**Kick-off: upper-body humanoid on a hand-pushed base**

University labs and company pilot teams want to try two-handed table work, such as moving bottles from one table to the next, without building a robot first. We will offer them a humanoid upper body on wheels: a turning waist, two seven-axis arms with parallel grippers, and a two-axis neck. People push it into place; it need not drive itself. We expect ten a year.

What it must do:
- Hold 2 kg in each hand, steadily, at full reach, on a level floor without tipping.
- Grip bottles up to 70 mm across, at least 500 mm from the shoulder.
- Work at table tops 700 mm high that are open beneath from 650 mm down.
- Keep its base, wheels turned any way, within a 450 mm square. Table legs and storage bays leave no more.
- Pass a 600 mm gap with its arms hanging, and stand no taller than 1,500 mm like that.
- Weigh at most 45 kg, so that two people can load it into a van.
- Run from 100 V AC, and for an hour of table work away from any socket.
- See the table and its own grip, compute on board, and show its state to people in front and behind.

Safety: a person behind it must reach an emergency stop while standing. The stop brings the arms to rest before it cuts their power. Losing power, for any reason, must not drop an arm or a load.

It works indoors, in dry and clean rooms. Customers will open it often, so the electronics must be reachable with the arms in place.

This is a premium product, but the money belongs in what moves. We are a small robot builder. Ten a year pays for no hard tooling, and two fitters assemble each robot by hand.

## Design

## Two kilograms at arm's length

I set the upper arm at 250 mm and the elbow to grip at 323 mm, so the load hangs 573 mm from the shoulder: 2 × 9.81 × 0.573 = 11.2 N m. The arm beyond the shoulder is about 3.5 kg, centred near 0.28 m, and adds 9.6 N m. The other axes follow in the same way.

| Axis | Steady need, N m | Drive's rating, N m |
|---|---|---|
| Shoulder pitch and roll | 20.8 | 22 |
| Upper-arm turn, elbow | about 9 | 12 |
| Forearm turn, wrist pitch | 4.4 | 5 |
| Wrist yaw | 2.7 | 5 |
| Neck tilt (0.5 kg head) | 0.3 | 3.5 |

The waist carries no steady torque on a level floor. Its 160:1 drive is kept slow, at 60 deg/s, so that it cannot swing loaded arms hard enough to lift a wheel.

## Main choices

| Choice | Taken | Alternative | Why it loses |
|---|---|---|---|
| Drives | Bought actuators with gearing, driver and encoders | Our own motors and gears | Nine kinds of drive to develop for ten robots a year |
| Energy | Power station on the low deck | The same unit in the torso | It is 270 mm wide, as wide as the torso outside, and would raise 7.3 kg |
| Roll and elbow | Link forks over both ends of the drive | Link on the output only | The output bearing alone would take the 21 N m across its axis |
| Arm links | Printed nylon, metal at every drive's output | All milled | Curved shapes with lead passages need many set-ups for 20 pieces |
| Cart | Sawn slotted profile | Welded frame | Needs a welding jig, and gives no slots for later fittings |

## A cart that goes under the table

The cart's frame tops out at 530 mm, screw heads included, and the chest begins at 745 mm. Only the column, waist and their leads stand between, and at the rear a stop button that ends at 645 mm, so the cart slides under a 700 mm table and the chest passes over it.

The casters sit at ±145 mm fore and aft and ±160 mm across. With brake pedals pointing outward they span about 390 × 420 mm. Trailing inward, the front wheels touch the floor only 131 mm ahead of centre. The supply hangs under the deck and the power station stands on it as ballast.

Four M12 feet with 40 mm pads stand on ears of the deck, 200 mm from the centre each way. They are drawn up 10 mm for rolling, and a knob screws each one down in about six turns. Half the loaded weight on one foot is 220 N; 47 mm out from the post's shoe, it puts 97 MPa on the ear's 40 × 4 mm of steel.

The column is a 66 mm tube with a 48 mm bore. At about 45 N m it sees under 3 MPa, so the waist drive and the leads set its size, not strength.

## Shoulders

Two 30 mm profiles join the base plate to a yoke plate, and an 8 mm plate on each side holds a shoulder drive. An arm held out sideways bends the shoulder hub with about 26 N m at the drive's output face. A 6808 bearing sits 29.5 mm outboard of that face and turns the bending into a pair of forces: at most 26 / 0.0295 = 0.9 kN on the 6808, and nearly as much on the drive's own bearing, whose radial rating is still to be confirmed.

## Forked joints in nylon arms

Two 4 mm aluminium cheeks hold each roll and elbow drive. A cap on the output turns one ear of the fork; a 6803 bearing carries the other. The two supports are a little over 50 mm apart, so 21 N m becomes about 400 N.

The roll drive peaks at 54 N m. Four M3 inserts on a 39 mm circle would put 690 N each on 4 × 5 mm of nylon, or 35 MPa. I bond a lobed aluminium hub into each ear instead. Its eight lobes spread the torque to about 15 MPa, even without the glue. The cap enters the hub by a 31 mm square.

## Wrist and gripper

The wrist pitch servo is bolted between two ears of an aluminium ring, and aluminium cheeks go on to the yaw servo and palm. The printed tubes there are sleeves.

A 22-tooth pinion of module 0.7 drives two racks on ball rails. Each finger presses with 0.6 / (2 × 0.0077) = 39 N, so 2 kg needs a friction of 0.25, which rubber pads give. A pinch at the tips loads a carriage with 39 × 0.132 = 5.1 N m, against 18.6; if one finger takes the servo's whole peak, it is 17.1. The fingers open 84 mm.

## Power, stop and leads

All drives at their rating take 30 A at 24 V and the logic takes 4 A; the supply gives 42 A. The mains plug fits the power station or a wall socket.

One stop button stands upright on the back at 1,030 mm, so it is struck downward. It turns with the waist, so another faces rearward on the cart, at 625 mm; below the rear rail it would sit at 468 mm, too low for a standing person. Its upright is part of the stop panel, 60 mm wide and 5 mm thick. A 200 N blow bends it with 20 N m at the rail, or 80 MPa; 3 mm would see 222 MPa and stay bent. The relay warns the computer at once and opens two contactors 0.5 s later. Springs brake all fourteen arm axes, and worms hold the grips.

The leads run through the column, the hollow waist, shoulder, arm turn and forearm turn, then over the ends of the wrist axes. Bushes, clamps and ties keep joint motion from the plugs. Two cameras in the head and one at each wrist feed computers in the torso; displays face front and back.

## Materials and processes

No piece needs a mould or die.

| Pieces | Material | Process and what it asks |
|---|---|---|
| Rails, posts, spines | 6063-T6 | Sawn; ends tapped in the core, except the deck rails; side rails also milled for screws |
| Corner blocks, shoes, rail joints | 6061-T6 | Milled from plain blocks |
| Column, hubs, rings, caps, upper-arm tube | 6061-T6 | Turned, then milled or drilled; pilots centre most of them |
| Cheeks, fork hubs, shoulder plates | 6061-T6 | Flat blanks, then milled seats |
| Trays, tie plates, stop panel | 5052-H32 | Laser-cut, left flat |
| Deck | S235 steel | Laser-cut, with ears for the feet; their nuts pressed in from below |
| Shells, links, head, fingers | PA12 | Powder-printed; threads in metal inserts, sleeves under the screws of the elbow fork and forearm drive |
| Racks; pinion | 7075-T6; C45 | Racks milled with a form cutter; pinion hobbed |
| Pads | NBR | Laser-cut, glued |

## Building and opening it

The cart comes first, then column, torso frame and shoulder drives. Each arm is built on the bench and hung on its two caps. Neck, chest shell, head and back cover follow. The chest shell's openings for neck, shoulders, waist and leads run out at its rear edge. With the back cover and four screws off and the head level, it slides forward between the arms.

## Against the brief

| Target | Verdict |
|---|---|
| 2 kg a hand at full reach | Not shown yet: calculated drive torque leaves only 6% in hand at the shoulder, on an estimated arm, which must be weighed and balanced, and lightened if it needs more than 22 N m; the shoulder drive's bearing is still to be confirmed, and so is the waist drive's, for about 45 N m of tilt |
| No tipping so loaded | To be tested: estimated 108 mm inside the front feet when they are down, but 39 mm inside the front wheels when they are up |
| 70 mm bottles; 500 mm reach | Met: 84 mm; 573 mm |
| 700 mm tables | Met: chest 45 mm above the top; under the 650 mm limit, the cart's frame has 120 mm to spare and its stop button 5 mm |
| 450 mm square | Met: 2 × 200 + 40 = 440 mm each way over the feet; the wheels stay within about 390 × 420 mm |
| 600 mm gap; 1,500 mm height | Met: about 530 mm, with the arms rolled out 3° and the hands turned a quarter, cameras outward, because hands that hang straight down would hit the cart's side rails; under 1,370 mm at any head tilt |
| 45 kg | To be weighed: my sum of the pieces is 40.7 kg, with the feet and the stop button's upright |
| 100 V AC | Met: 9 A with all drives at their rating, through a 15 A plug |
| One hour off the socket | To be tested: 500 Wh at 85% allows a mean of 425 W; all drives at rating and the logic take 816 W |
| Sight, computing, displays | Fitted; camera views to be tested |
| Stop and power loss | Buttons within reach at 1,030 mm, where it turns with the waist, and at 625 mm on the cart, above the usual 600 mm minimum for controls and below the elbows, which pass at 1,010 − 250 − 49 = 711 mm when bent square; grips held by their worms; the roll's brake slips at 1.5 × 22 = 33 N m, against 20.8, but the shoulder pitch brake's holding torque must be got from its maker; stopping within 0.5 s to be tested |
| Access with arms on | Met: four screws free the back cover, and four more the chest shell, which comes off between the arms |
| Cost | Not costed |

Stability is the weak spot. The 39 mm is about 0.039 × 44.7 × 9.81 = 17 N m, so a 17 N push at shoulder height could tip the robot at full loaded reach on its wheels alone. The controller gives the two shoulder pitch drives at most 45 N m together and slows the waist as the arms stretch, and the power station must be aboard. The wheels leave about 30 mm of the 450 mm square unused at each end, so four screw-down feet stand near its corners: 200 mm ahead of centre, they raise the 39 mm to 39 + 200 − 131 = 108 mm, about 47 N m, for 1.4 kg, and a push test must show whether that is enough. The cart's stop button is pushed forward at 625 mm, where 47 / 0.625 = 75 N held on it would tip the robot at full loaded reach even on its feet, and 27 N on its braked wheels. So that button must be remounted to be struck downward, like the upper one, and the push test must include a 200 N blow on it. Switches must keep the arms unpowered until the feet are down and the power station is aboard. That need is missed: a foot's switch has to feel the load from the floor, not only the height of the knob, because floors differ, and how all these contacts join the safety relay's two channels is still to be worked out. A label by each foot must say to draw the arms in before raising it, because the brakes hold them wherever they stopped. The waist and neck have no brakes: the head nods when power goes. The drives carry no rating against dust or water, so the robot stays indoors.

The model that follows does not yet have the switches for the feet and the power station, the labels, or the remounted button. They hold up its release, and so does the push test.

design.py (build123d, millimetres) builds the pieces and their assembly, and ends with product, the parts list, where each made piece names the folder of its shop programs. Its other words: bodies: what moves as one, the first standing still; joins: how the copies of a body hold; joints: a tree, each at 0 in the pose drawn; stops: copies that meet at the end of a range; couples: gears, screws, belts and cables; rolls: how it runs on the floor; cables: drawn only; order: each copy with the way it comes from, and how far; show: about six seconds of the product at work; along: threaded on before the wire is fixed; yearly: how many are made in a year; spec: the ratings, loads, sizes and flows of such a product; drives: what moves each axis; tools: tool points with their payload; tolerances: datums, sizes and fits that matter, by piece. Part 1 of 5:

FILE: design.py
"""Upper-body humanoid on a caster cart: waist, two seven-axis arms with parallel grippers, and a two-axis neck.

It faces -x, and its left is -y. In an arm's own frames z runs toward the hand and x toward the crook of the elbow.
"""

import functools
import math
from types import SimpleNamespace as Sizes

from build123d import *


CUT = Mode.SUBTRACT
FLIP = Rot(180, 0, 0)
STANDING = (Align.CENTER, Align.CENTER, Align.MIN)


def facing(origin, z_dir, x_dir=None):
    """A place whose z points out of the work."""
    return Plane(origin=origin, x_dir=x_dir, z_dir=z_dir).location


def bolt_circle(across, count, start=0, z=0):
    return [Rot(0, 0, start + 360 * k / count) * Pos(across / 2, 0, z) for k in range(count)]


def grid(xs, ys, z=0):
    return [Pos(x, y, z) for x in xs for y in ys]


def within(frame, places):
    return [frame * place for place in places]


def from_below(places):
    return [place * FLIP for place in places]


def pair(size):
    return (-size, size)


# ---------------------------------------------------------------- sizes: fastenings
THREAD_PITCH = {2: 0.4, 2.5: 0.45, 3: 0.5, 4: 0.7, 5: 0.8, 6: 1, 8: 1.25, 12: 1.75, 22: 1.5}
TAP_DRILL = {3: 2.5, 4: 3.3, 5: 4.2, 6: 5, 8: 6.8, 12: 10.2}
CLEARANCE = {2: 2.4, 2.5: 2.9, 3: 3.4, 4: 4.5, 5: 5.5, 6: 6.6}
COUNTERBORE = {2: 4.4, 3: 6.5, 4: 8, 5: 10, 6: 11}
CAP_HEAD = {2: (3.8, 1.5), 2.5: (4.5, 2), 3: (5.5, 2.5), 4: (7, 3), 5: (8.5, 4), 6: (10, 5)}  # ISO 4762: head, key
BUTTON_HEAD = {3: (5.7, 1.65, 2), 4: (7.6, 2.2, 2.5), 5: (9.5, 2.75, 3), 6: (10.5, 3.3, 4)}  # ISO 7380: head, height, key
SUNK_HEAD = 2.24  # ISO 10642: head over thread diameter
INSERT_LENGTH = {3: 5, 4: 6}
CLINCH = Sizes(m=4, shank=5.4, shank_length=0.9, d=7.9, height=2)
STANDOFF = Sizes(d=4.2, length=8)
LIMITERS = {3: Sizes(d=5, flange=7.5, grams=0.7), 4: Sizes(d=7, flange=10, grams=1.5)}  # flanged sleeves that keep a screw's clamp off the nylon
LIMITER = Sizes(long=5, flange=1)
DOWEL = Sizes(d=4, long=12, sunk=6, hole=8)
EDGE, SMALL_EDGE = 0.5, 0.3  # lead-in chamfers
PRINT_PLAY = 0.2  # a side, round whatever sits in a print
SNUG = 0.1  # a side, where a print takes torque: eased to a push fit
GLUE_LINE = 0.05
PIN_PRESS = 0.02  # off the diameter of a dowel's hole
REAMED_OFF, JIG_POINT = 0.1, 118  # what a reamer takes off the diameter; the point of a twist drill, degrees
SLIP = 0.02  # on the diameter, where a pin, a square or a bearing is pushed in by hand
DOWEL_SLOT = DOWEL.d + 0.05  # wide, for a dowel that only clocks
PILOT_PLAY = 0.05  # off the diameter of a turned pilot
PILOT_LENGTH = 2

# ---------------------------------------------------------------- sizes: axes
SHOULDER = Sizes(x=14, y=185, z=1010)
UPPER_ARM = 250
ELBOW_OFFSET = 20
WRIST_PITCH_AT = 140  # from the elbow
WRIST_YAW_AT = 65  # from the wrist pitch axis
FINGER_TIP = 185  # from the wrist yaw axis
GRIP_AT = 118  # the notch of the fingers
PAN_X = -10
HEAD_CENTRE = Vector(-143, 0, 1215)
TILT_IN_HEAD = Vector(55, 0, -30)
SIDES = {"left": -1, "right": 1}
ARM_POSE = {
    "left": dict(pitch=-47, roll=4, turn=-5, elbow=125, forearm=0),
    "right": dict(pitch=7, roll=7, turn=0, elbow=5, forearm=30),
}
# The controller's ranges; the wide palm meets the hand ring just past the yaw's
ARM_RANGE = dict(pitch=(-60, 170), roll=(-10, 190), turn=(-90, 90), elbow=(-30, 135), forearm=(-90, 90), wrist_pitch=(-90, 90), wrist_yaw=(-45, 45))
HEAD_DOWN = 20
WAIST_RANGE, PAN_RANGE, TILT_RANGE = (-90, 90), (-80, 80), (-20, 50)  # the pan's is for a level head: bowed, the chin would meet the chest

# ---------------------------------------------------------------- sizes: bought drives
# Currents are from the 24 V rail: at rated torque and full speed, and the limit that the unit's driver keeps.
# Every arm drive has a brake that a spring sets without power; a pin brake catches a star on the rotor, which slips at 1.5 times the rated torque.
LARGE = Sizes(name="Large actuator", sold_as="hollow joint actuator 96 x 56, 24 V 2.5 A (6 A peak), 40:1 planetary, spring brake, driver and two encoders", grams=(780, 110),
              d=96, length=56, flange=44, out=(28, 6, 4), front=(88, 6, 4, 0), back=None, pilot=20, bore=16, pins=3, rated=22, peak=54, speed=113, brake=True, spigot=3)
ROLL = Sizes(name="Roll actuator", sold_as="joint actuator 57 x 54, 24 V 2.4 A (5.1 A peak), 87:1 cycloidal, spring pin brake, crossed-roller output, driver and two encoders",
             grams=(490, 60), d=57, length=54, flange=32, out=(22, 6, 3), front=(50, 4, 3, 45), back=(50, 4, 3, 45), pilot=10, bore=0, pins=3, rated=22, peak=54, speed=105, brake=True)
TURN = Sizes(name="Turn actuator",
             sold_as="hollow joint actuator 57 x 54, 24 V 2.3 A (4.6 A peak), 40:1 cycloidal, spring pin brake, crossed-roller output for 45 N m of tilt, driver and two encoders",
             grams=(420, 45), d=57, length=54, flange=32, out=(22, 6, 3), front=None, back=(50, 4, 3, 45), pilot=15, bore=11, pins=3, rated=12, peak=35, speed=204, brake=True, socket_r=13.5)
MEDIUM = Sizes(name="Medium actuator", sold_as="joint actuator 57 x 54, 24 V 2.3 A (4.6 A peak), 40:1 planetary, spring pin brake, crossed-roller output, driver and two encoders",
               grams=(420, 50), d=57, length=54, flange=32, out=(22, 6, 3), front=(50, 4, 3, 45), back=(50, 4, 3, 45), pilot=10, bore=0, pins=3, rated=12, peak=35, speed=204, brake=True)
TWIST = Sizes(name="Forearm actuator",
              sold_as="hollow joint actuator 46 x 44, 24 V 1 A (1.9 A peak), 100:1 strain wave, spring pin brake, crossed-roller output for 18 N m of tilt, driver and two encoders",
              grams=(250, 35), d=46, length=44, flange=28, out=(20, 4, 3), front=None, back=(38, 4, 3, 45), pilot=12, bore=9, pins=3, rated=5, peak=11, speed=180, brake=True)
SMALL = Sizes(name="Small actuator", sold_as="joint actuator 46 x 44, 24 V 1.5 A (2 A peak), 10:1 planetary, driver and two encoders", grams=(210, 30),
              d=46, length=44, flange=28, out=(18, 4, 3), front=None, back=(38, 4, 3, 45), pilot=8, bore=0, pins=2, rated=3.5, peak=10, speed=510, brake=False)
# Geared so low that it cannot swing the loaded arms fast enough to lift a caster.
WAIST = Sizes(name="Waist actuator", sold_as="hollow joint actuator 66 x 66, 24 V 1 A (2 A peak), 160:1 strain wave, crossed-roller output", grams=(500, 120),
              d=66, length=22, flange=46, out=(34, 6, 4), front=None, back=None, pilot=26, bore=20, pins=3, rated=12, peak=34, speed=60, brake=False,
              tail_d=50, tail=44, through=(58, 6, 30), seat=4)
OUTPUT_PROUD, OUTPUT_DEPTH, DRIVE_THREAD, RUNNING = 1, 12, 8, 0.05
PILOT_LEAD = 1  # a pilot is so much longer than the pins beside it (`pins`), and centres before they touch
PIN_SLOT = Sizes(play=0.1, travel=0.6, deep=4)  # radial, so that the pins only clock and drive
PLUG = Sizes(wide=7, high=12, long=11, sunk=6, apart=9, from_back=10, room=3)  # latching and angled, the size of an XT30 (2+2); one in, one out
SERVO = Sizes(sold_as="brushless CAN bus servo 52 x 34 x 36, 24 V 1 A (1.9 A peak), 120:1 cycloidal, spring pin brake, driven horn and floating idler horn", nose=17, tail=35, wide=34,
              high=36, edge=4, shaft=8, horn=24, horn_face=20, horn_thick=6, horn_pcd=17, pin=3, pins=2, side_screws=(-32, -17), socket_x=-32, rated=5, peak=11, speed=180, brake=True)
GRIP_SERVO = Sizes(sold_as="multi-turn CAN bus servo 44 x 22 x 18, 24 V 0.45 A (0.6 A peak), self-locking worm, bus terminator built in", nose=9.5, tail=34.5, wide=22, high=18,
                   shaft=7, pilot=10, hexagon=5, hexagon_long=3.3, screws=(-14, -28), thread=5, socket_at=(-28, -10), rated=0.6, peak=1, speed=400, brake=False)
SERVO_PLUG = Sizes(wide=12, high=4, long=14, sunk=4, apart=13, room=2.5)  # Micro-Fit 3.0, four poles in a row, with an angled boot
IDLER_BEARING = Sizes(bore=17, d=26, wide=5, race=19.9, track=0)  # 6803
SHOULDER_BEARING = Sizes(bore=40, d=52, wide=7, race=45, track=1.2)  # 6808
JOURNAL_K5, BEARING_FLOAT = 0.006, 1  # on the diameter; the room behind an outer ring, which slides in an H7 seat

# ---------------------------------------------------------------- sizes: leads and what holds them
LEAD = Sizes(trunk=5, arm=6, core=2, elbow=4.5, wrist=3.5, neck=4, camera=2.5)  # across the sleeve
CLAMP = Sizes(wide=8, roof=1.5, end=2, bite=0.2, angle=35, from_back=17, lead_at=6.5, camera_at=-4.5, thread=6)  # on an actuator's case, beside its plugs
ARM_BUSH = Sizes(name="Arm bush", d=16, free=17.5, long=8, lead=LEAD.arm, lead_at=1.5, camera_at=-3.75, grams=2)
WRIST_BUSH = Sizes(name="Wrist bush", d=11, free=12, long=6, lead=LEAD.wrist, lead_at=1.5, camera_at=-2.25, grams=0.6)
LINER = Sizes(wall=0.5, flange=2)  # keeps the twisting leads off a ring's bore
TIE = Sizes(wide=2.5, thick=1, span=LEAD.wrist + LEAD.camera + 0.5, lead_at=1.4, camera_at=-1.8, bridge=2, r=1.2, head=(3, 4, 3.5))

# ---------------------------------------------------------------- sizes: cart
PROFILE = Sizes(size=30, slot=6.2, lip=2, chamber=15, chamber_depth=4.5, floor=6, depth=9.5, core=5, corner_r=2, void=4, void_at=11.3)
HALF = PROFILE.size / 2
CORE_THREAD = 18
SLOT_NUT = Sizes(wide=11, narrow=8.5, thick=4.5, neck=5.8, neck_high=1.5, ends=(-6, 10), ball=4, ball_at=6.5)
CART = Sizes(x=145, y=160, top=525, cross_x=47)
DECK = Sizes(top=148, thick=4, rim=3, corner_r=6, leg_hole=12.5, rail_screw_x=70, earth_at=(138, 27))
GROMMET = Sizes(d=30, hole=24, bore=19, lip=2, grip=4)
GLAND = Sizes(m=12, pitch=1.5, thread=8, hexagon=3.5, neck=2, flats=15, dome=16.7, high=22, bore=6.5, x=148, y=(46, 84, 112))  # mains, plus and minus
MAINS_PLUG = Sizes(wide=26, high=30, long=34, sunk=6, at=(105, 112))
EARTH_LUG = Sizes(d=8, hole=4.3, thick=0.8, barrel=4, long=14)
WASHER = Sizes(m=4, hole=4.3, d=9, thick=0.8)
CORNER = Sizes(high=60, wall=5)
SHOE = Sizes(high=50, wall=12, thread=18)
RAIL_JOINT = Sizes(long=25, screw_at=(9, 8), thread=8)
TIE_PLATE = Sizes(thick=2, end_gap=1, r=2, ear=16, ear_half=24, ear_tip=5, screws=(-105, -35, 35, 105))
LEG = Sizes(d=16, stud=12, stud_length=18, relief=3, relief_d=9.4, thread=14, bar_hole=5, bar_hole_at=45)
CASTER = Sizes(wheel=50, tyre=12, wide=38, trail=14, high=62, stem=8, stem_length=12, collar=5, pin=8, hood_r=27, boss=20, pedal=42, pedal_at=35)
STAND = Sizes(at=200, lift=10, pad=40, pad_high=8, neck=18, neck_high=8, long=180, knob=36, knob_high=18)  # the screw-down feet, drawn up for rolling
STAND_NUT = Sizes(m=12, shank=17, shank_length=3, d=20.5, height=10)  # under the deck, so that the load seats it
POST_LENGTH = CART.top - CORNER.high - DECK.top - SHOE.high
SIDE_RAIL_LENGTH = 2 * (CART.x - HALF)
END_RAIL_LENGTH = 2 * (CART.y - HALF)
CROSS_RAIL_LENGTH = END_RAIL_LENGTH - 2 * RAIL_JOINT.long
LEG_LENGTH = DECK.top - DECK.thick - CASTER.high
STATION = Sizes(x=270, y=185, high=195, at=(0, 32), r=18, foot=6, foot_d=30, feet=(100, 60), handle=(160, 80), handle_bar=15, handle_wide=30, vents=80)
STRAP = Sizes(y=-10, wide=25, thick=1.2, buckle=(30, 36, 9), buckle_at=40)
ANCHOR = Sizes(wide=33, thick=2, high=14, bar=7, slot=(26, 2.5), screw_x=151, end=160)
SUPPLY = Sizes(x=240, y=115, high=41, at=(-20, 75), holes=(60, 25), thread=5, terminals=(16, 95), fan=(36, 18, 3), fan_y=25)
MAIN_FUSE = Sizes(tab=(6, 10), tab_wide=14, tab_thick=2, long=26, wide=18, high=(-4, 12), thread=8)  # bolted on the supply's plus terminal
TERMINAL_COVER = Sizes(x=(98, 181), wall=2.4, screw=(132, 52), boss=13, partition=-12, slot=(3, 22), slot_pitch=8, slots=11)  # about the supply
STOP_PANEL = Sizes(wide=230, high=135, thick=5, y=25, screws=(-85, 65, 105), row=-65, stop=(85, 115), upright=(60, 150), reset=(92, -92),
                   units=[("Safety relay", 55), ("Fuse block", 30), ("Contactor", -4), ("Contactor", -48), ("Shunt regulator", -90)])
STOP_BUTTON = Sizes(d=22, hole=22.5, head=40, head_z=(18, 30), collar=30, collar_high=10, thread=14, block=32, block_length=40)  # 22 mm panel device, IEC 60947-5-1
PANEL_UNIT = Sizes(ear=26, wide=14, base=6)
CONTACTOR = Sizes(d=40, long=45)
SAFETY_RELAY, FUSE_BLOCK, SHUNT_REGULATOR = (22.5, 82, 90), (18, 30, 24), (36, 40, 26)

# ---------------------------------------------------------------- sizes: column
FOOT = Sizes(d=140, high=30, bevel=4, socket=10, socket_d=66.2, bore=40, screw_y=35, rail_seat=10, column_seat=12)
COLUMN = Sizes(d=66, bore=48, top=690, seat=50.1, seat_length=46, pcd=58, thread=10)
COLUMN_BASE = CART.top + FOOT.high - FOOT.socket
WAIST_FACE = COLUMN.top + WAIST.length
WAIST_HUB = Sizes(d=66, high=41, bore=20, dowel_y=22)
WAIST_PLUG_ANGLE = 120

# ---------------------------------------------------------------- sizes: torso frame
BASE_PLATE = Sizes(x=56, y=120, thick=8, z=WAIST_FACE + OUTPUT_PROUD + WAIST_HUB.high, r=8)
SPINE_Y, BUSH_LENGTH = 42, 6
YOKE = Sizes(x=88, y=208, thick=10, z=948, port=24, screws=(-32, 0, 32), dowel_x=16, thread=12, window=(50, 30), window_y=78, r=7)
SPINE_LENGTH = YOKE.z - BASE_PLATE.z - BASE_PLATE.thick
TIE_BAR = Sizes(size=12, x=55, z=12, shelf_y=22, cover_y=75, thread=12)
SHOULDER_PLATE = Sizes(thick=8, bore=52, r=8, half=[(44, YOKE.z - SHOULDER.z), (63, 0), (63, 22), (25, 53)])
NECK_SHELF = Sizes(long=124, wide=60, thick=5, z=SHOULDER.z + TIE_BAR.z + TIE_BAR.size / 2, collar_screw=(22, 19), r=4)
PAN_FACE = NECK_SHELF.z + NECK_SHELF.thick + SMALL.length
TRAY = Sizes(thick=2, bottom=770, top=942, screws_z=(795, 932), r=5, front_half=(92, 112), rear_half=80, port=(48, 24), port_z=790)
TIE_SLOT = Sizes(size=(3, 6), apart=10, at=[(0, 812), (0, 926), (-62, 926)])
SHELL_SCREWS = [(y * s, z) for y, z in ((86, 797), (103, 930)) for s in pair(1)]
COVER_SCREW = Sizes(y=68, z=783)
GPU = Sizes(wide=90, high=103, deep=35, y=46, z=860, holes=(38, 43), thread=5)
BOARD = Sizes(wide=90, high=70, thick=1.6, y=-33, z=882, holes=(40, 30), hole=3.2, r=3)
BOARD_PLUGS = {"left": (-29, 26), "neck": (-3, 26), "right": (23, 26), "supply": (24, -28), "bus": (-22, -30)}
SBC = Sizes(wide=56, high=85, thick=1.6, y=48, z=875, holes=((-24.5, 24.5), (-19, 39)), hole=2.7)
CONVERTER = Sizes(wide=70, high=28, deep=16, y=-35, z=822, ear=31, base=3)

# ---------------------------------------------------------------- sizes: shells
WALL = 2.6
# height, front, back, half width, how far the front is crowned, corner radius
TORSO_ROWS = [(745, -72, 24, 74, 6, 24), (749, -87, 34, 88, 8, 27), (760, -101, 42, 98, 10, 28), (800, -124, 54, 110, 15, 28),
              (860, -143, 68, 121, 21, 28), (915, -151, 80, 128, 24, 28), (970, -149, 92, 133, 25, 28), (1015, -134, 99, 135, 23, 28),
              (1048, -112, 94, 134, 19, 28), (1072, -87, 78, 129, 14, 30), (1089, -62, 56, 116, 9, 30), (1099, -40, 36, 98, 5, 25),
              (1104, -22, 18, 76, 2, 15)]
PARTING = [(16, 735), (45, 860), (62, 980), (58, 1035), (36, 1075), (26, 1115)]  # chest shell to back cover
CHEST_SEAM = Sizes(z=913, half=72, low=872, high=985, wide=1.5, deep=0.8)
WAIST_HOLE, SHOULDER_HOLE, BOSS = 70, 82, 12
TONGUE_TAPER = 7  # degrees a side: the back cover finds its way into the slots at the shoulders
TONGUE_AT = 14  # behind the axis of a shoulder or of the neck, where a rear piece begins to fill the way out
WAIST_LEADS = Sizes(x=-28, y=66, slot=8)
INLET = Sizes(x=-56, long=30, wide=5, pitch=10, count=11)
COLLAR = Sizes(half=60, r=50, wall=3, tip=(-136, 0, 1008), slope=23, neck_hole=54, port=12, port_x=28, nape_half=92, nape_z=1070, nape_rise=9, boss=55)
BACK_DISPLAY = Sizes(wide=236, high=156, deep=14, at=(84, 0, 872), lean=12, vesa=75, thread=7, pad=19, pad_d=14)
FAN = Sizes(size=50, deep=15, holes=20, y=46, z=987, x=82, duct=46, slot=4, slot_pitch=7, slots=6, boss=9)
COVER_PORT = Sizes(at=(47, -42, 779), boss=36, inside=9, outside=6)
COVER_STOP = Sizes(at=(123, 0, 997), d=41, bore=35, thick=3, skirt=41, port=(12, 14), port_z=-26)  # the upper stop button is struck downward, inside the wheels

# the head's outline at the band's edges, as (x, z) about its centre
EGG = [(8, 118), (-40, 109), (-72, 83), (-91, 47), (-96, 10), (-88, -30), (-67, -63), (-37, -93), (-7, -116), (14, -126),
       (36, -113), (63, -80), (83, -45), (93, -5), (91, 35), (75, 77), (46, 107)]
EGG_HALF = (94, 122)
BAND_HALF = 48
BAND_ROWS = [(-BAND_HALF, 1), (-24, 1.053), (0, 1.07), (24, 1.053), (BAND_HALF, 1)]  # y, scale of the outline
PANEL_ROWS = [(BAND_HALF, 1), (57, 0.91), (66, 0.77), (74, 0.56), (79, 0.32), (81, 0.1)]
PANEL_SCREWS = [(-79, 27), (14, 102), (75, 38), (34, -90)]
PANEL_SEAT, LUG, LUG_DEPTH = 3, 11, 10
CARRIER = Sizes(thick=6, shelf=4, arm=18, hub=40, screws=[(-74, -2), (-28, 90), (54, 74)], shelf_half=31)
NECK_OPENING = Sizes(half=32, ahead=25, above=20)
WINDOW = Sizes(at=(-82, 0, -53), down=31, wide=66, high=40, thick=2, r=3, sunk=7, ledge=2, frame=4, frame_depth=9.5)
CHIN = Sizes(at=(-49, 0, -91), down=48, hole=11, behind=4, way_in=6)  # its camera's lens stands close behind the hole
CAMERA = Sizes(size=24, deep=14, lens=12, lens_length=8, holes=8, thread=4, behind=12, above=12)
HEAD_DISPLAY = Sizes(wide=56, high=18, deep=10, holes=20, below=10)
NECK_ROWS = [(0, 0, 25, 25, 2), (14, -2, 25, 25, 2), (42, -15, 25, 26, 2.4), (70, -39, 27, 27, 3.5), (92, -62, 24, 26.5, 4)]  # z, x, half x, half y, fullness
NECK = Sizes(bore=26, floor=6, cheek=5.5, seat=4, cup=54, cup_long=14, root_at=(-52, 80), root=40)

# ---------------------------------------------------------------- sizes: arm
SHOULDER_RING = Sizes(d=80, long=26, bore=48, spigot=3, pcd=66, seat=18)
HUB = Sizes(disc_thick=3, collar=44, seat=33, clock=30, slot=10, slot_floor=39, bush_at=28)
CHEEK = Sizes(r=30, thick=4, tongue=42, half=19, screw_x=36, screw_y=12, root=29.5, boss_hole=33, thread=8, corner_r=3)
CHEEK_ANGLE = 28  # the elbow cheeks point toward the offset forearm
FORK = Sizes(gap=32.5, seat=39, outside=43, floor=34)
CAP = Sizes(d=46, thick=5, boss=30, pcd=39, seat=2, notch=6, out_seat=-5, shoulder=19.7, jack=5)
CAP_SQUARE = Sizes(flats=31, r=4, long=6, blank=41, held_to=0.012)
FORK_HUB = Sizes(d=46, thick=CAP_SQUARE.long, lobe=8, lobe_at=22, lobes=8)
RING = Sizes(wide=9, upper=67, lower=60, seat=5.5, bore=30, elbow_spigot=36, hand_bore=52)
UPPER_RING = Sizes(name="Upper ring", d=RING.upper, drive=TURN, spigot=32, pcd=46, start=0, m=4, screw=16, liner="Arm liner", top=RING.wide + PILOT_LENGTH)
FOREARM_RING = Sizes(name="Forearm ring", d=RING.lower, drive=TWIST, pcd=45, start=45, m=3, screw=14, liner="Wrist liner", top=RING.wide)
EARS = Sizes(d=45, half=9, high=30, gap=SERVO.wide + PILOT_PLAY)  # on the forearm ring; the wrist pitch servo is bolted between them
SHOULDER_FORK = Sizes(r=30, end=78, bore=54, floor=10,
                      rows=[(6, 27, 42, 5), (22, 31, 42, 4), (36, 33, 40, 3.2), (55, 34, 36.5, 2.5), (78, 33, 33, 2)])  # z, half x, half y, fullness
UPPER_TUBE = Sizes(d=63, bore=57.1, start=SHOULDER_FORK.end + RING.wide + OUTPUT_PROUD, long=92, floor=10, floor_bore=38, pcd=46, clock=22.5)
ELBOW_FORK = Sizes(r=29, end=UPPER_ARM - UPPER_TUBE.start - UPPER_TUBE.long - RING.wide, crook=18, groove=(10, 24, 4),
                   rows=[(6, 24, 41, 5), (20, 27, 42, 4), (34, 29.5, 39, 3.2), (48, 31, 34.5, 2.4), (61, 31.5, 31.5, 2)])
ROOT_CHAMBER = Sizes(outline=[(-38, 0), (-38, 12), (-43, 22), (-45, 44), (-14, 44), (-14, 0)], half=7.5, mouth=15, mouth_z=28, window_z=12)  # for the leads
FOREARM_ROOT = Sizes(end=88, rows=[(12, 23, 25, 3.5), (21, 28, 29, 4), (40, 29, 29.5, 4), (62, 29, 29, 2.8), (88, 28.5, 28.5, 2)])
FOREARM = Sizes(d=56, start=FOREARM_ROOT.end + OUTPUT_PROUD + RING.wide - WRIST_PITCH_AT, ball=27.5, nose=17, ear=14, gape=42, play=0.5, floor_bore=27, ear_window=-24, lead_window=(11, -24), tie=(-9, -19))
WRIST_LINK = Sizes(end=36, gape=50, tie=(40, 30), tie_slant=60)  # the tie sits far from the pitch axis, and aims the leads at the yaw servo's plug
LEAD_NOTCH = Sizes(d=14, at=(-20.5, -5))  # under the hand ring
HORN_PLATE = 3  # thick
WRIST_CHEEK = Sizes(r=13.5, half=8, step=24, end=53)
PALM_CHEEK = Sizes(half=18, end=34, corner_r=3, screw=(28, 12))
PALM = Sizes(half=57, back=18, flank=27, front=37, thick=SERVO.horn_face + HORN_PLATE, flat=22, edge=21, clear=17.6, gap_end=11, r=5, camera_x=-43, lug=(12, 16), lug_half=22,
             lead_hole=8, ramp=3)
TIE_TAB = Sizes(x=-26.5, half=4.5, long=7, slot=4.5)  # behind the camera's lug; it holds the grip lead over the end of the yaw axis
GEAR = Sizes(module=0.7, teeth=22, backlash=0.08, wide=5.6, play=0.04)
PITCH_RADIUS = GEAR.module * GEAR.teeth / 2
STROKE = 42
# A pinch at the fingertips puts 5.1 N m on a carriage at the servo's rating and 8.6 at its peak; 17.1 if one finger takes the whole peak.
RAIL = Sizes(sold_as="miniature ball rail size 9, 85 long, tapped from below, with one long carriage MGN9H, greased, 18.6 N m static in pitch", wide=9, high=6.5,
             groove=(0.8, 3.6, 5.2), x=19, start=-28, long=85, pitch=20, screws=4, thread=5)
CARRIAGE = Sizes(wide=20, long=40, low=2, high=10, y=-5.5, holes=(7.5, 8), thread=3)  # MGN9H
RACK = Sizes(tip=PITCH_RADIUS - GEAR.module, wide=23, thick=4, start=-54, end=36, pin=3, pin_length=16, pin_at=(11.5, -30), gaps=(-22, 3))
GUIDE = Sizes(half=RAIL.x + RAIL.wide / 2, thick=4, rebate=1, screw=(6, 41), pin_slot=3.5, r=1)
RACK_COVER = Sizes(half=7.5, thick=1, screw_y=51, r=2, standoff=18)
POST = Sizes(thick=6, wide=22, high=24, at=(11, 21), screw_y=6.5, cross_z=16, thread=8)  # carries a finger's bending into its rack
FINGER = Sizes(root=58, wide=(42, 7), half=(17, 11), r=2, notch=(22, 4), seat_x=-12, boss=7, pocket=(14, 26), pocket_at=(-2, 19), pocket_depth=36)
PAD = Sizes(thick=1.5, r=2)
PAD_SPANS = {"Root pad": (59, 106), "Finger pad": (130, 184)}  # they line the finger on both sides of its notch

# ---------------------------------------------------------------- places of screws, each in the frame of the piece that its head bears on
CORNER_RAIL_SEATS = [facing((HALF - CORNER.wall, 0, -HALF), (-1, 0, 0)), facing((0, HALF - CORNER.wall, -HALF), (0, -1, 0))]
CORNER_POST_SEAT = Pos(0, 0, CORNER.wall - CORNER.high)
SHOE_SEAT = Pos(0, 0, SHOE.high - SHOE.wall) * FLIP
SIDE_RAIL_SEATS = [facing((0, HALF - PROFILE.depth, SIDE_RAIL_LENGTH / 2 + x), (0, 1, 0)) for x in pair(CART.cross_x)]
JOINT_THREAD = facing((RAIL_JOINT.screw_at[0], HALF, RAIL_JOINT.screw_at[1]), (0, 1, 0))
TIE_RAIL_SEATS = grid(TIE_PLATE.screws, [0], TIE_PLATE.thick)
TIE_EAR_X = [x + RAIL_JOINT.screw_at[0] for x in pair(CART.cross_x)]
TIE_EAR_SEATS = grid(TIE_EAR_X, [-HALF - RAIL_JOINT.screw_at[1]], TIE_PLATE.thick)
LEG_BAR_HOLE = facing((0, LEG.d / 2, LEG.bar_hole_at), (0, 1, 0))
POST_PLACES = grid(pair(CART.x), pair(CART.y))
STAND_PLACES = grid(pair(STAND.at), pair(STAND.at))
DECK_RAIL_SEATS = from_below(grid(pair(DECK.rail_screw_x), pair(CART.y)))
SUPPLY_HOLES = grid(pair(SUPPLY.holes[0]), pair(SUPPLY.holes[1]))
SUPPLY_SEATS = within(Pos(*SUPPLY.at, DECK.thick), SUPPLY_HOLES)
EARTH_SEAT = Pos(DECK.earth_at) * FLIP
GLAND_SEATS = grid([GLAND.x], GLAND.y, DECK.thick)
PLUS_TERMINAL = Pos((SUPPLY.x - SUPPLY.terminals[0]) / 2, GLAND.y[1] - SUPPLY.at[1], -SUPPLY.high / 2) * FLIP
ANCHOR_PLACES = [Pos(0, STRAP.y, DECK.thick) * Rot(0, 0, angle) for angle in (0, 180)]
ANCHOR_SEAT = Pos(ANCHOR.screw_x, 0, ANCHOR.thick)
ANCHOR_THREADS = [place * Pos(ANCHOR.screw_x, 0) for place in ANCHOR_PLACES]
TERMINAL_COVER_INSERTS = within(Pos(*SUPPLY.at), grid([TERMINAL_COVER.screw[0]], pair(TERMINAL_COVER.screw[1])))
TERMINAL_COVER_SEATS = within(Pos(0, 0, DECK.thick), TERMINAL_COVER_INSERTS)
STATION_PLACE = Pos(*STATION.at, DECK.top)
STATION_SOCKET = facing((MAINS_PLUG.at[0], -STATION.y / 2, MAINS_PLUG.at[1]), (0, -1, 0), (1, 0, 0))
PANEL_RAIL_SEATS = grid(STOP_PANEL.screws, [0], STOP_PANEL.thick)
PANEL_UNIT_HOLES = grid([0], pair(PANEL_UNIT.ear))
PANEL_UNIT_SEATS = [Pos(u, STOP_PANEL.row, STOP_PANEL.thick) * hole for _, u in STOP_PANEL.units for hole in PANEL_UNIT_HOLES]
FOOT_RAIL_SEATS = grid(pair(CART.cross_x), pair(FOOT.screw_y), FOOT.rail_seat)
FOOT_COLUMN_SEATS = from_below(bolt_circle(COLUMN.pcd, 6, 30, FOOT.column_seat))
WAIST_SEATS = bolt_circle(*WAIST.through, -WAIST.seat)
WAIST_DOWEL = Pos(0, WAIST_HUB.dowel_y) * Rot(0, 0, 90)
BASE_SPINE_SEATS = from_below(grid([0], pair(SPINE_Y)))
YOKE_SPINE_SEATS = grid([-SHOULDER.x], pair(SPINE_Y), YOKE.thick)
YOKE_THREADS = [facing((x, s * YOKE.y / 2, YOKE.thick / 2), (0, s, 0)) for s in pair(1) for x in YOKE.screws]
YOKE_DOWELS = [facing((x, s * YOKE.y / 2, YOKE.thick / 2), (0, s, 0)) for s in pair(1) for x in pair(YOKE.dowel_x)]
PLATE_YOKE_SEATS = grid(YOKE.screws, [YOKE.z + YOKE.thick / 2 - SHOULDER.z], SHOULDER_PLATE.thick)
PLATE_DOWEL_HOLE, PLATE_DOWEL_SLOT = from_below(grid(pair(YOKE.dowel_x), [YOKE.z + YOKE.thick / 2 - SHOULDER.z]))
PLATE_BAR_SEATS = grid(pair(TIE_BAR.x), [TIE_BAR.z], SHOULDER_PLATE.thick)
PLATE_MOTOR_SEATS = bolt_circle(*LARGE.front[:2], LARGE.front[3], SHOULDER_PLATE.thick)
PLATE_RING_THREADS = bolt_circle(SHOULDER_RING.pcd, 4, 45, SHOULDER_PLATE.thick)
BAR_END_THREADS = [facing((0, s * YOKE.y / 2, 0), (0, s, 0)) for s in pair(1)]
BAR_SHELF_THREADS = grid([0], pair(TIE_BAR.shelf_y), TIE_BAR.size / 2)
BAR_COVER_THREADS = [facing((TIE_BAR.size / 2, y, 0), (1, 0, 0)) for y in pair(TIE_BAR.cover_y)]
SHELF_BAR_SEATS = grid(pair(TIE_BAR.x), pair(TIE_BAR.shelf_y), NECK_SHELF.thick)
SHELF_MOTOR_SEATS = from_below(within(Pos(PAN_X - SHOULDER.x, 0), bolt_circle(*SMALL.back[:2], SMALL.back[3])))
SHELF_COLLAR_THREADS = grid([NECK_SHELF.collar_screw[0] - SHOULDER.x], pair(NECK_SHELF.collar_screw[1]), NECK_SHELF.thick)
TRAY_SPINE_SEATS = grid(pair(SPINE_Y), [z - TRAY.bottom for z in TRAY.screws_z], TRAY.thick)
GPU_HOLES = from_below(grid(pair(GPU.holes[0]), pair(GPU.holes[1])))
GPU_PLACES = grid(pair(GPU.y), [GPU.z - TRAY.bottom], TRAY.thick)
GPU_SEATS = [place * Pos(0, 0, -TRAY.thick) * hole for place in GPU_PLACES for hole in GPU_HOLES]
TRAY_SHELL_SEATS = from_below([Pos(y, z - TRAY.bottom) for y, z in SHELL_SCREWS])
BOARD_HOLES = grid(pair(BOARD.holes[0]), pair(BOARD.holes[1]))
SBC_HOLES = grid(*SBC.holes)
BOARD_PLACE, SBC_PLACE, CONVERTER_PLACE = (Pos(part.y, part.z - TRAY.bottom) for part in (BOARD, SBC, CONVERTER))
TRAY_STANDOFF_PLACES = from_below([*within(BOARD_PLACE, BOARD_HOLES), *within(SBC_PLACE, SBC_HOLES)])
CONVERTER_HOLES = grid(pair(CONVERTER.ear), [0])
TRAY_CLINCH_PLACES = from_below([*grid(pair(COVER_SCREW.y), [COVER_SCREW.z - TRAY.bottom]), *within(CONVERTER_PLACE, CONVERTER_HOLES)])
FRONT_TRAY_PLACE = facing((-HALF, 0, TRAY.bottom), (-1, 0, 0), (0, -1, 0))
REAR_TRAY_PLACE = facing((HALF, 0, TRAY.bottom), (1, 0, 0), (0, 1, 0))
SHELL_INSERTS = [facing((-HALF - TRAY.thick, y, z), (1, 0, 0)) for y, z in SHELL_SCREWS]
COVER_GRIP = 4
COVER_SEATS = [*(facing((HALF + TRAY.thick + COVER_GRIP, y, COVER_SCREW.z), (1, 0, 0)) for y in pair(COVER_SCREW.y)),
               *within(Pos(SHOULDER.x + TIE_BAR.x + COVER_GRIP, 0, SHOULDER.z + TIE_BAR.z), BAR_COVER_THREADS)]
DISPLAY_PLACE = Pos(BACK_DISPLAY.at) * Rot(0, BACK_DISPLAY.lean, 0) * facing((0, 0, 0), (1, 0, 0), (0, 1, 0))
VESA_HOLES = from_below(grid(pair(BACK_DISPLAY.vesa / 2), pair(BACK_DISPLAY.vesa / 2)))  # VESA 75
DISPLAY_SEATS = within(DISPLAY_PLACE * Pos(0, 0, -BACK_DISPLAY.pad), VESA_HOLES)
COVER_GROMMET = facing(COVER_PORT.at, (-1, 0, 0))
COVER_BUTTON = Pos(COVER_STOP.at)
FAN_PLACES = [facing((FAN.x, y, FAN.z), (-1, 0, 0), (0, 1, 0)) * Rot(0, 0, 90 if y > 0 else 0) for y in pair(FAN.y)]  # their screws mirror each other, where the cover is deep
FAN_HOLES = [Pos(s * FAN.holes, s * FAN.holes) for s in pair(1)]
FAN_INSERTS = [place * hole for place in FAN_PLACES for hole in FAN_HOLES]
COLLAR_SEATS = within(Pos(SHOULDER.x, 0, NECK_SHELF.z + COVER_GRIP), SHELF_COLLAR_THREADS)
TILT_IN_NECK = HEAD_CENTRE + TILT_IN_HEAD - Vector(PAN_X, 0, PAN_FACE + OUTPUT_PROUD)
TILT_MOTOR = facing(TILT_IN_NECK + Vector(0, -SMALL.length / 2, 0), (0, -1, 0), (1, 0, 1))
CARRIER_Y = -SMALL.length / 2 - OUTPUT_PROUD
CARRIER_HUB = facing(TILT_IN_HEAD + Vector(0, CARRIER_Y, 0), (0, -1, 0), (1, 0, 0))
CARRIER_INSERTS = [facing((x, CARRIER_Y, z), (0, -1, 0)) for x, z in CARRIER.screws]
PANEL_INSERTS = {s: [facing((x, s * BAND_HALF, z), (0, s, 0)) for x, z in PANEL_SCREWS] for s in pair(1)}
WINDOW_PLACE, CHIN_PLACE = (Pos(part.at) * Rot(0, -part.down, 0) * facing((0, 0, 0), (-1, 0, 0), (0, -1, 0)) for part in (WINDOW, CHIN))
CAMERA_BACK, CHIN_BACK = (part.behind + CAMERA.lens_length + CAMERA.deep for part in (CAMERA, CHIN))
HEAD_CAMERAS = [WINDOW_PLACE * Pos(0, CAMERA.above, -CAMERA_BACK), CHIN_PLACE * Pos(0, 0, -CHIN_BACK)]
HEAD_DISPLAY_PLACE = WINDOW_PLACE * Pos(0, -HEAD_DISPLAY.below, -CAMERA.behind - HEAD_DISPLAY.deep)
CAMERA_HOLES = from_below(grid(pair(CAMERA.holes), [0]))
HEAD_DISPLAY_HOLES = from_below(grid(pair(HEAD_DISPLAY.holes), [0]))
SHOULDER_RING_SEATS = bolt_circle(SHOULDER_RING.pcd, 4, 45, SHOULDER_RING.seat)
HUB_AXIS = SHOULDER.y - YOKE.y / 2 - OUTPUT_PROUD  # from the pitch actuator's output to the roll axis
HUB_SEATS = bolt_circle(*LARGE.out[:2], HUB.clock, HUB.seat)
HUB_THREADS = [facing((s * MEDIUM.length / 2, y, HUB_AXIS - CHEEK.screw_x), (s, 0, 0)) for s in pair(1) for y in pair(CHEEK.screw_y)]
CHEEK_MOTOR_SEATS = bolt_circle(*MEDIUM.front[:2], MEDIUM.front[3], CHEEK.thick)
CHEEK_TONGUE_SEATS = grid([CHEEK.screw_x], pair(CHEEK.screw_y), CHEEK.thick)
CAP_PLACES = [facing((0, s * FORK.seat, 0), (0, s, 0), (0, 0, 1)) for s in pair(1)]
CAP_RIM_SEATS = bolt_circle(CAP.pcd, 4, 45, CAP.seat)
CAP_OUTPUT_SEATS = bolt_circle(*MEDIUM.out[:2], 0, CAP.out_seat)
FORK_HUB_THREADS = bolt_circle(CAP.pcd, 4, 45)
SHOULDER_FORK_INSERTS = bolt_circle(UPPER_RING.pcd, 4, 0, SHOULDER_FORK.end)
UPPER_TUBE_SEATS = bolt_circle(*TURN.back[:2], TURN.back[3], TURN.length + UPPER_TUBE.floor)
UPPER_TUBE_THREADS = bolt_circle(UPPER_TUBE.pcd, 4, UPPER_TUBE.clock, TURN.length + UPPER_TUBE.floor)
ELBOW_RING_SEATS = bolt_circle(UPPER_TUBE.pcd, 4, UPPER_TUBE.clock, RING.wide)
ELBOW_FORK_SEATS = from_below(bolt_circle(UPPER_TUBE.pcd, 4, -UPPER_TUBE.clock, ELBOW_FORK.end - LIMITER.long))
TONGUE = (-math.sin(math.radians(CHEEK_ANGLE)), 0, math.cos(math.radians(CHEEK_ANGLE)))
ROOT_CHEEKS = [facing((0, s * MEDIUM.length / 2, 0), (0, s, 0), TONGUE) for s in pair(1)]
ROOT_INSERTS = [cheek * Pos(0, 0, -CHEEK.thick) * seat for cheek in ROOT_CHEEKS for seat in CHEEK_TONGUE_SEATS]
ROOT_MOTOR = facing((-ELBOW_OFFSET, 0, FOREARM_ROOT.end), (0, 0, 1), (-1, 0, 0))
FOREARM_INSERTS = from_below(bolt_circle(FOREARM_RING.pcd, 4, FOREARM_RING.start, FOREARM.start))
SERVO_SIDE_THREADS = [facing((x, s * SERVO.wide / 2, 0), (0, s, 0)) for x in SERVO.side_screws for s in pair(1)]
HORNS = [end * Pos(0, 0, SERVO.horn_face) for end in (Pos(), FLIP)]
HORN_HOLES, HORN_PINS = bolt_circle(SERVO.horn_pcd, 4, 45), bolt_circle(SERVO.horn_pcd, 2)
HORN_THREADS = [horn * hole for horn in HORNS for hole in HORN_HOLES]
HORN_SEATS = bolt_circle(SERVO.horn_pcd, 4, 45, HORN_PLATE)
SERVO_SOCKETS = [facing((SERVO.socket_x, y, SERVO.high / 2), (0, 0, 1), (0, 1, 0)) for y in pair(SERVO_PLUG.apart / 2)]
PITCH_SERVO = facing((0, 0, 0), (0, 1, 0), (0, 0, 1))
YAW_SERVO = facing((0, 0, 0), (-1, 0, 0), (0, 0, 1))
PITCH_SERVO_SEATS = [PITCH_SERVO * hole * Pos(0, 0, (EARS.d - SERVO.wide) / 2) for hole in SERVO_SIDE_THREADS]
EAR_SEATS = within(Pos(0, 0, RING.wide - FOREARM.start), PITCH_SERVO_SEATS)
FOREARM_TIE = Rot(0, 0, FOREARM.tie[0]) * facing((0, FOREARM.d / 2, FOREARM.tie[1]), (0, 1, 0), (1, 0, 0))
WRIST_TIE = Rot(0, 0, WRIST_LINK.tie[0]) * facing((0, FOREARM.d / 2, WRIST_LINK.tie[1]), (0, 1, 0), (-1, 0, 0)) * Rot(0, 0, -WRIST_LINK.tie_slant)
PALM_TIE = facing((TIE_TAB.x, 0, PALM.lug[0] - TIE_TAB.long / 2), (-1, 0, 0), (0, -1, 0))
WRIST_CHEEK_THICK = SERVO.horn_face + HORN_PLATE - SERVO.wide / 2
WRIST_CHEEK_SEATS = grid([WRIST_YAW_AT + x for x in SERVO.side_screws], [0], HORN_PLATE)
WRIST_CHEEK_THREAD = Pos(WRIST_LINK.end + RING.wide / 2, 0, HORN_PLATE)
HAND_RING_SEATS = [facing((0, s * RING.lower / 2, RING.wide / 2), (0, s, 0)) for s in pair(1)]
PALM_CHEEK_SEATS = grid([PALM_CHEEK.screw[0]], pair(PALM_CHEEK.screw[1]), HORN_PLATE)
PALM_CHEEKS = within(YAW_SERVO, HORNS)
GRIP_SERVO_PLACE = Pos(0, 0, PALM.front)
GRIP_SOCKET = facing((-GRIP_SERVO.wide / 2, *GRIP_SERVO.socket_at), (-1, 0, 0), (0, 1, 0))
GUIDE_SEATS = grid(pair(GUIDE.screw[0]), pair(GUIDE.screw[1]), GUIDE.thick)
GRIP_SERVO_THREADS = grid([0], GRIP_SERVO.screws)
GUIDE_SERVO_SEATS = grid([0], GRIP_SERVO.screws, GUIDE.thick)
RACK_COVER_HOLES = grid([0], pair(RACK_COVER.screw_y))
PALM_INSERTS = [*grid(pair(GUIDE.screw[0]), pair(GUIDE.screw[1]), PALM.front), *(cheek * Pos(0, 0, -HORN_PLATE) * seat for cheek in PALM_CHEEKS for seat in PALM_CHEEK_SEATS)]
WRIST_CAMERA = Pos(PALM.camera_x, 0, PALM.lug[1]) * Rot(0, 0, 90)
HALVES = [Pos(), Rot(0, 0, 180)]  # one for each finger
RAIL_PLACE = Pos(RAIL.x, 0, GUIDE.thick - GUIDE.rebate)
RAIL_THREADS = from_below(grid([0], [RAIL.start + RAIL.long / 2 + RAIL.pitch * (k - (RAIL.screws - 1) / 2) for k in range(RAIL.screws)]))
GUIDE_RAIL_SEATS = [half * Pos(RAIL.x, 0) * hole for half in HALVES for hole in RAIL_THREADS]
CARRIAGE_THREADS = within(Pos(0, CARRIAGE.y), grid(pair(CARRIAGE.holes[0]), pair(CARRIAGE.holes[1]), CARRIAGE.high))
RACK_Z = PALM.front + GUIDE.thick - GUIDE.rebate + CARRIAGE.high
PINION_Z, PINION_SEAT = RACK_Z - PALM.front - 1, Pos(0, 0, GEAR.wide)
RACK_SEATS = within(Pos(RAIL.x, 0, RACK.thick - CARRIAGE.high), CARRIAGE_THREADS)
RACK_PIN = Pos(RACK.pin_at) * FLIP
POST_THREADS = from_below(grid([0], pair(POST.screw_y)))
POST_CROSS_THREADS = [facing((-POST.thick / 2, y, POST.cross_z), (-1, 0, 0)) for y in pair(POST.screw_y)]
RACK_POST_SEATS = within(Pos(POST.at), POST_THREADS)
POST_PLACE = Pos(*POST.at, RACK_Z + RACK.thick)
FINGER_GRIP = POST.at[0] - POST.thick / 2 - FINGER.seat_x
FINGER_SEATS = [POST_PLACE * hole * Pos(0, 0, FINGER_GRIP) for hole in POST_CROSS_THREADS]
PAD_PLACE = facing((0, PAD.thick, 0), (0, -1, 0), (0, 0, 1))


def output_holes(drive, z=0):
    """The bolt circle of an actuator's output flange."""
    across, count, _ = drive.out
    return bolt_circle(across, count, 45 if count == 4 else 0, z)


def output_pins(drive, z=0):
    """Its locating pins, between every other two screws."""
    across, count, _ = drive.out
    return bolt_circle(across, count // 2, 90 if count == 4 else 30, z)


def case_holes(drive, face):
    across, count, _, start = getattr(drive, face)
    return bolt_circle(across, count, start) if face == "front" else from_below(bolt_circle(across, count, start, -drive.length))


def link_seats(ring):
    """The sunk screws that hold a ring to its link, from the actuator's side."""
    return from_below(bolt_circle(ring.pcd, 4, ring.start))


def socket_place(drive):
    return facing((drive.d / 2, 0, PLUG.from_back - drive.length), (1, 0, 0), (0, 1, 0))


def sockets(drive):
    """In and out, side by side; the waist's lie opposite each other, and the arm turn's on its back, beside the bore."""
    if drive is TURN:
        return from_below(bolt_circle(2 * TURN.socket_r, 2, z=-TURN.length))
    if drive is WAIST:
        return [half * socket_place(drive) * Rot(0, 0, 90) for half in HALVES]
    return within(socket_place(drive), grid(pair(PLUG.apart / 2), [0]))


def clamp_places(drive):
    """A thread for a lead clamp on each side of the sockets; x points to the back of the case."""
    return [Rot(0, 0, angle) * facing((drive.d / 2, 0, CLAMP.from_back - drive.length), (1, 0, 0), (0, 0, -1)) for angle in pair(CLAMP.angle)]


def raised(places, by):
    return [place * Pos(0, 0, by) for place in places]


# ---------------------------------------------------------------- turned sections, as (radius, z, chamfer) from one end round to the other
def pilot(d):
    return (d - PILOT_PLAY) / 2


def pilot_length(drive):
    return drive.pins + PILOT_LEAD


def output_pilot(drive, face=0):
    """The end of a section that goes into an actuator's output, from the bore to the face that bears on it."""
    end = face - pilot_length(drive)
    return [(drive.bore / 2, end, EDGE if drive.bore else 0), (pilot(drive.pilot), end, EDGE), (pilot(drive.pilot), face)]


HUB_DISC_Z = HUB_AXIS - CHEEK.tongue - HUB.disc_thick
HUB_BEARING_Z = SHOULDER_PLATE.thick + SHOULDER_RING.long - OUTPUT_PROUD
HUB_HEAD_R = 34
RING_SEAT, HUB_JOURNAL = SHOULDER_BEARING.d + SLIP, SHOULDER_BEARING.bore + JOURNAL_K5
CHEEK_SEAT, CAP_JOURNAL = IDLER_BEARING.d + SLIP, IDLER_BEARING.bore + JOURNAL_K5
COLUMN_LENGTH = COLUMN.top - COLUMN_BASE
CAP_TO_OUTPUT = MEDIUM.length / 2 + OUTPUT_PROUD - FORK.seat
CAP_TO_BEARING = MEDIUM.length / 2 + IDLER_BEARING.wide - FORK.seat
RING_FLOOR = SHOULDER_RING.long - SHOULDER_BEARING.wide - BEARING_FLOAT


def ring_section(lower, d, upper_r, upper_length=PILOT_LENGTH):
    """A white ring between the pilot `lower` and a spigot."""
    high = RING.wide + upper_length
    return [*lower, (d / 2, 0, 1), (d / 2, RING.wide, 1), (upper_r, RING.wide), (upper_r, high, EDGE), (lower[0][0], high, EDGE)]


SECTIONS = {
    "leg": [(0, 0), (LEG.d / 2, 0, 1), (LEG.d / 2, LEG_LENGTH, EDGE), (LEG.relief_d / 2, LEG_LENGTH), (LEG.relief_d / 2, LEG_LENGTH + LEG.relief),
            (LEG.stud / 2, LEG_LENGTH + LEG.relief), (LEG.stud / 2, LEG_LENGTH + LEG.stud_length, 1.3), (0, LEG_LENGTH + LEG.stud_length)],
    "foot": [(FOOT.bore / 2, 0, 1), (FOOT.d / 2, 0, EDGE), (FOOT.d / 2, FOOT.high, FOOT.bevel), (FOOT.socket_d / 2, FOOT.high, 1),
             (FOOT.socket_d / 2, FOOT.high - FOOT.socket), (FOOT.bore / 2, FOOT.high - FOOT.socket, 1)],
    "column": [(COLUMN.bore / 2, 0, EDGE), (COLUMN.d / 2, 0, 0.8), (COLUMN.d / 2, COLUMN_LENGTH, EDGE), (COLUMN.seat / 2, COLUMN_LENGTH, EDGE),
               (COLUMN.seat / 2, COLUMN_LENGTH - COLUMN.seat_length), (COLUMN.bore / 2, COLUMN_LENGTH - COLUMN.seat_length)],
    "waist hub": [*output_pilot(WAIST), (WAIST_HUB.d / 2, 0, 1),
                  (WAIST_HUB.d / 2, WAIST_HUB.high, 1), (pilot(WAIST.pilot), WAIST_HUB.high), (pilot(WAIST.pilot), WAIST_HUB.high + PILOT_LENGTH, EDGE),
                  (WAIST_HUB.bore / 2, WAIST_HUB.high + PILOT_LENGTH, EDGE)],

    "shoulder ring": [(SHOULDER_RING.bore / 2, -SHOULDER_RING.spigot, SMALL_EDGE), (pilot(SHOULDER_PLATE.bore), -SHOULDER_RING.spigot, EDGE), (pilot(SHOULDER_PLATE.bore), 0),
                      (SHOULDER_RING.d / 2, 0, EDGE), (SHOULDER_RING.d / 2, SHOULDER_RING.long, 1.5), (RING_SEAT / 2, SHOULDER_RING.long, EDGE),
                      (RING_SEAT / 2, RING_FLOOR), (SHOULDER_RING.bore / 2, RING_FLOOR)],
    "shoulder hub": [*output_pilot(LARGE), (HUB_JOURNAL / 2, 0, 1),
                     (HUB_JOURNAL / 2, HUB_BEARING_Z), (HUB.collar / 2, HUB_BEARING_Z), (HUB.collar / 2, HUB_DISC_Z), (HUB_HEAD_R, HUB_DISC_Z, EDGE),
                     (HUB_HEAD_R, HUB_AXIS - CHEEK.root, EDGE), (LARGE.bore / 2, HUB_AXIS - CHEEK.root, 1)],
    "drive cap": [*output_pilot(MEDIUM, CAP_TO_OUTPUT),
                  (CAP.boss / 2, CAP_TO_OUTPUT, EDGE), (CAP.boss / 2, -CAP_SQUARE.long), (CAP_SQUARE.blank / 2, -CAP_SQUARE.long, EDGE), (CAP_SQUARE.blank / 2, 0),
                  (CAP.d / 2, 0, EDGE), (CAP.d / 2, CAP.thick, 0.8), (0, CAP.thick)],
    "idler cap": [(0, CAP_TO_BEARING - IDLER_BEARING.wide), (CAP_JOURNAL / 2, CAP_TO_BEARING - IDLER_BEARING.wide, EDGE), (CAP_JOURNAL / 2, CAP_TO_BEARING),
                  (CAP.shoulder / 2, CAP_TO_BEARING), (CAP.shoulder / 2, -CAP_SQUARE.long), (CAP_SQUARE.blank / 2, -CAP_SQUARE.long, EDGE), (CAP_SQUARE.blank / 2, 0),
                  (CAP.d / 2, 0, EDGE), (CAP.d / 2, CAP.thick, 0.8), (0, CAP.thick)],
    "upper ring": ring_section(output_pilot(TURN), UPPER_RING.d, pilot(UPPER_RING.spigot)),
    "forearm ring": ring_section(output_pilot(TWIST), FOREARM_RING.d, EARS.d / 2, EARS.high),
    "upper arm tube": [(UPPER_TUBE.bore / 2, 0, EDGE), (UPPER_TUBE.d / 2, 0, EDGE), (UPPER_TUBE.d / 2, UPPER_TUBE.long, EDGE), (UPPER_TUBE.bore / 2, UPPER_TUBE.long, EDGE),
                       (UPPER_TUBE.bore / 2, TURN.length + UPPER_TUBE.floor), (UPPER_TUBE.floor_bore / 2, TURN.length + UPPER_TUBE.floor, EDGE),
                       (UPPER_TUBE.floor_bore / 2, TURN.length), (UPPER_TUBE.bore / 2, TURN.length)],
    "elbow ring": ring_section([(RING.bore / 2, -PILOT_LENGTH, EDGE), (pilot(UPPER_TUBE.bore), -PILOT_LENGTH, EDGE), (pilot(UPPER_TUBE.bore), 0)], RING.upper, pilot(RING.elbow_spigot)),
    "hand ring": [(RING.hand_bore / 2, 0, EDGE), (RING.lower / 2, 0, EDGE), (RING.lower / 2, RING.wide, EDGE), (RING.hand_bore / 2, RING.wide, EDGE)],
}


def chamfered(corners):
    """The points of an outline; a corner with a third number is cut back by it."""
    points = []
    for before, (r, z, *size), after in zip([corners[-1], *corners], corners, [*corners[1:], corners[0]]):
        for near in (before, after) if any(size) else ():
            step = size[0] / math.hypot(near[0] - r, near[1] - z)
            points.append((r + (near[0] - r) * step, z + (near[1] - z) * step))
        points += [] if any(size) else [(r, z)]
    return points


# ---------------------------------------------------------------- features, each at the builder's current places
def polygon_on(plane, points):
    with BuildSketch(plane) as sketch:
        with BuildLine():
            Polyline(*points, close=True)
        make_face()
    return sketch.sketch


def rounded_on(plane, wide, high, r):
    with BuildSketch(plane) as sketch:
        RectangleRounded(wide, high, r)
    return sketch.sketch


def turned(corners, mode=Mode.ADD):
    revolve(polygon_on(Plane.XZ, chamfered(corners)), Axis.Z, mode=mode)


def disc(d, z0, z1, mode=Mode.ADD):
    with Locations((0, 0, min(z0, z1))):
        Cylinder(d / 2, abs(z1 - z0), align=STANDING, mode=mode)


def block(xs, ys, zs, mode=Mode.ADD):
    with Locations((sum(xs) / 2, sum(ys) / 2, sum(zs) / 2)):
        Box(*(abs(b - a) for a, b in (xs, ys, zs)), mode=mode)


def holes(places, d, depth, above=0):
    with Locations(*places):
        disc(d, -depth, above, CUT)


def lead_in(places, d, size=EDGE):
    """A chamfer at the mouth of a bore."""
    with Locations(*places):
        Cone(d / 2, d / 2 + size, size, align=(Align.CENTER, Align.CENTER, Align.MAX), mode=CUT)


def screw_holes(seats, m, grip, head_room=0):
    """Clearance holes under the seats, and counterbores over them."""
    holes(seats, CLEARANCE[m], grip)
    if head_room:
        holes(seats, COUNTERBORE[m], 0, head_room)


def sunk_holes(seats, m, grip):
    holes(seats, CLEARANCE[m], grip)
    with Locations(*seats):
        Cone(0, SUNK_HEAD * m / 2, SUNK_HEAD * m / 2, align=(Align.CENTER, Align.CENTER, Align.MAX), mode=CUT)


def drill_depth(m, thread):
    return thread + 3 * THREAD_PITCH[m]
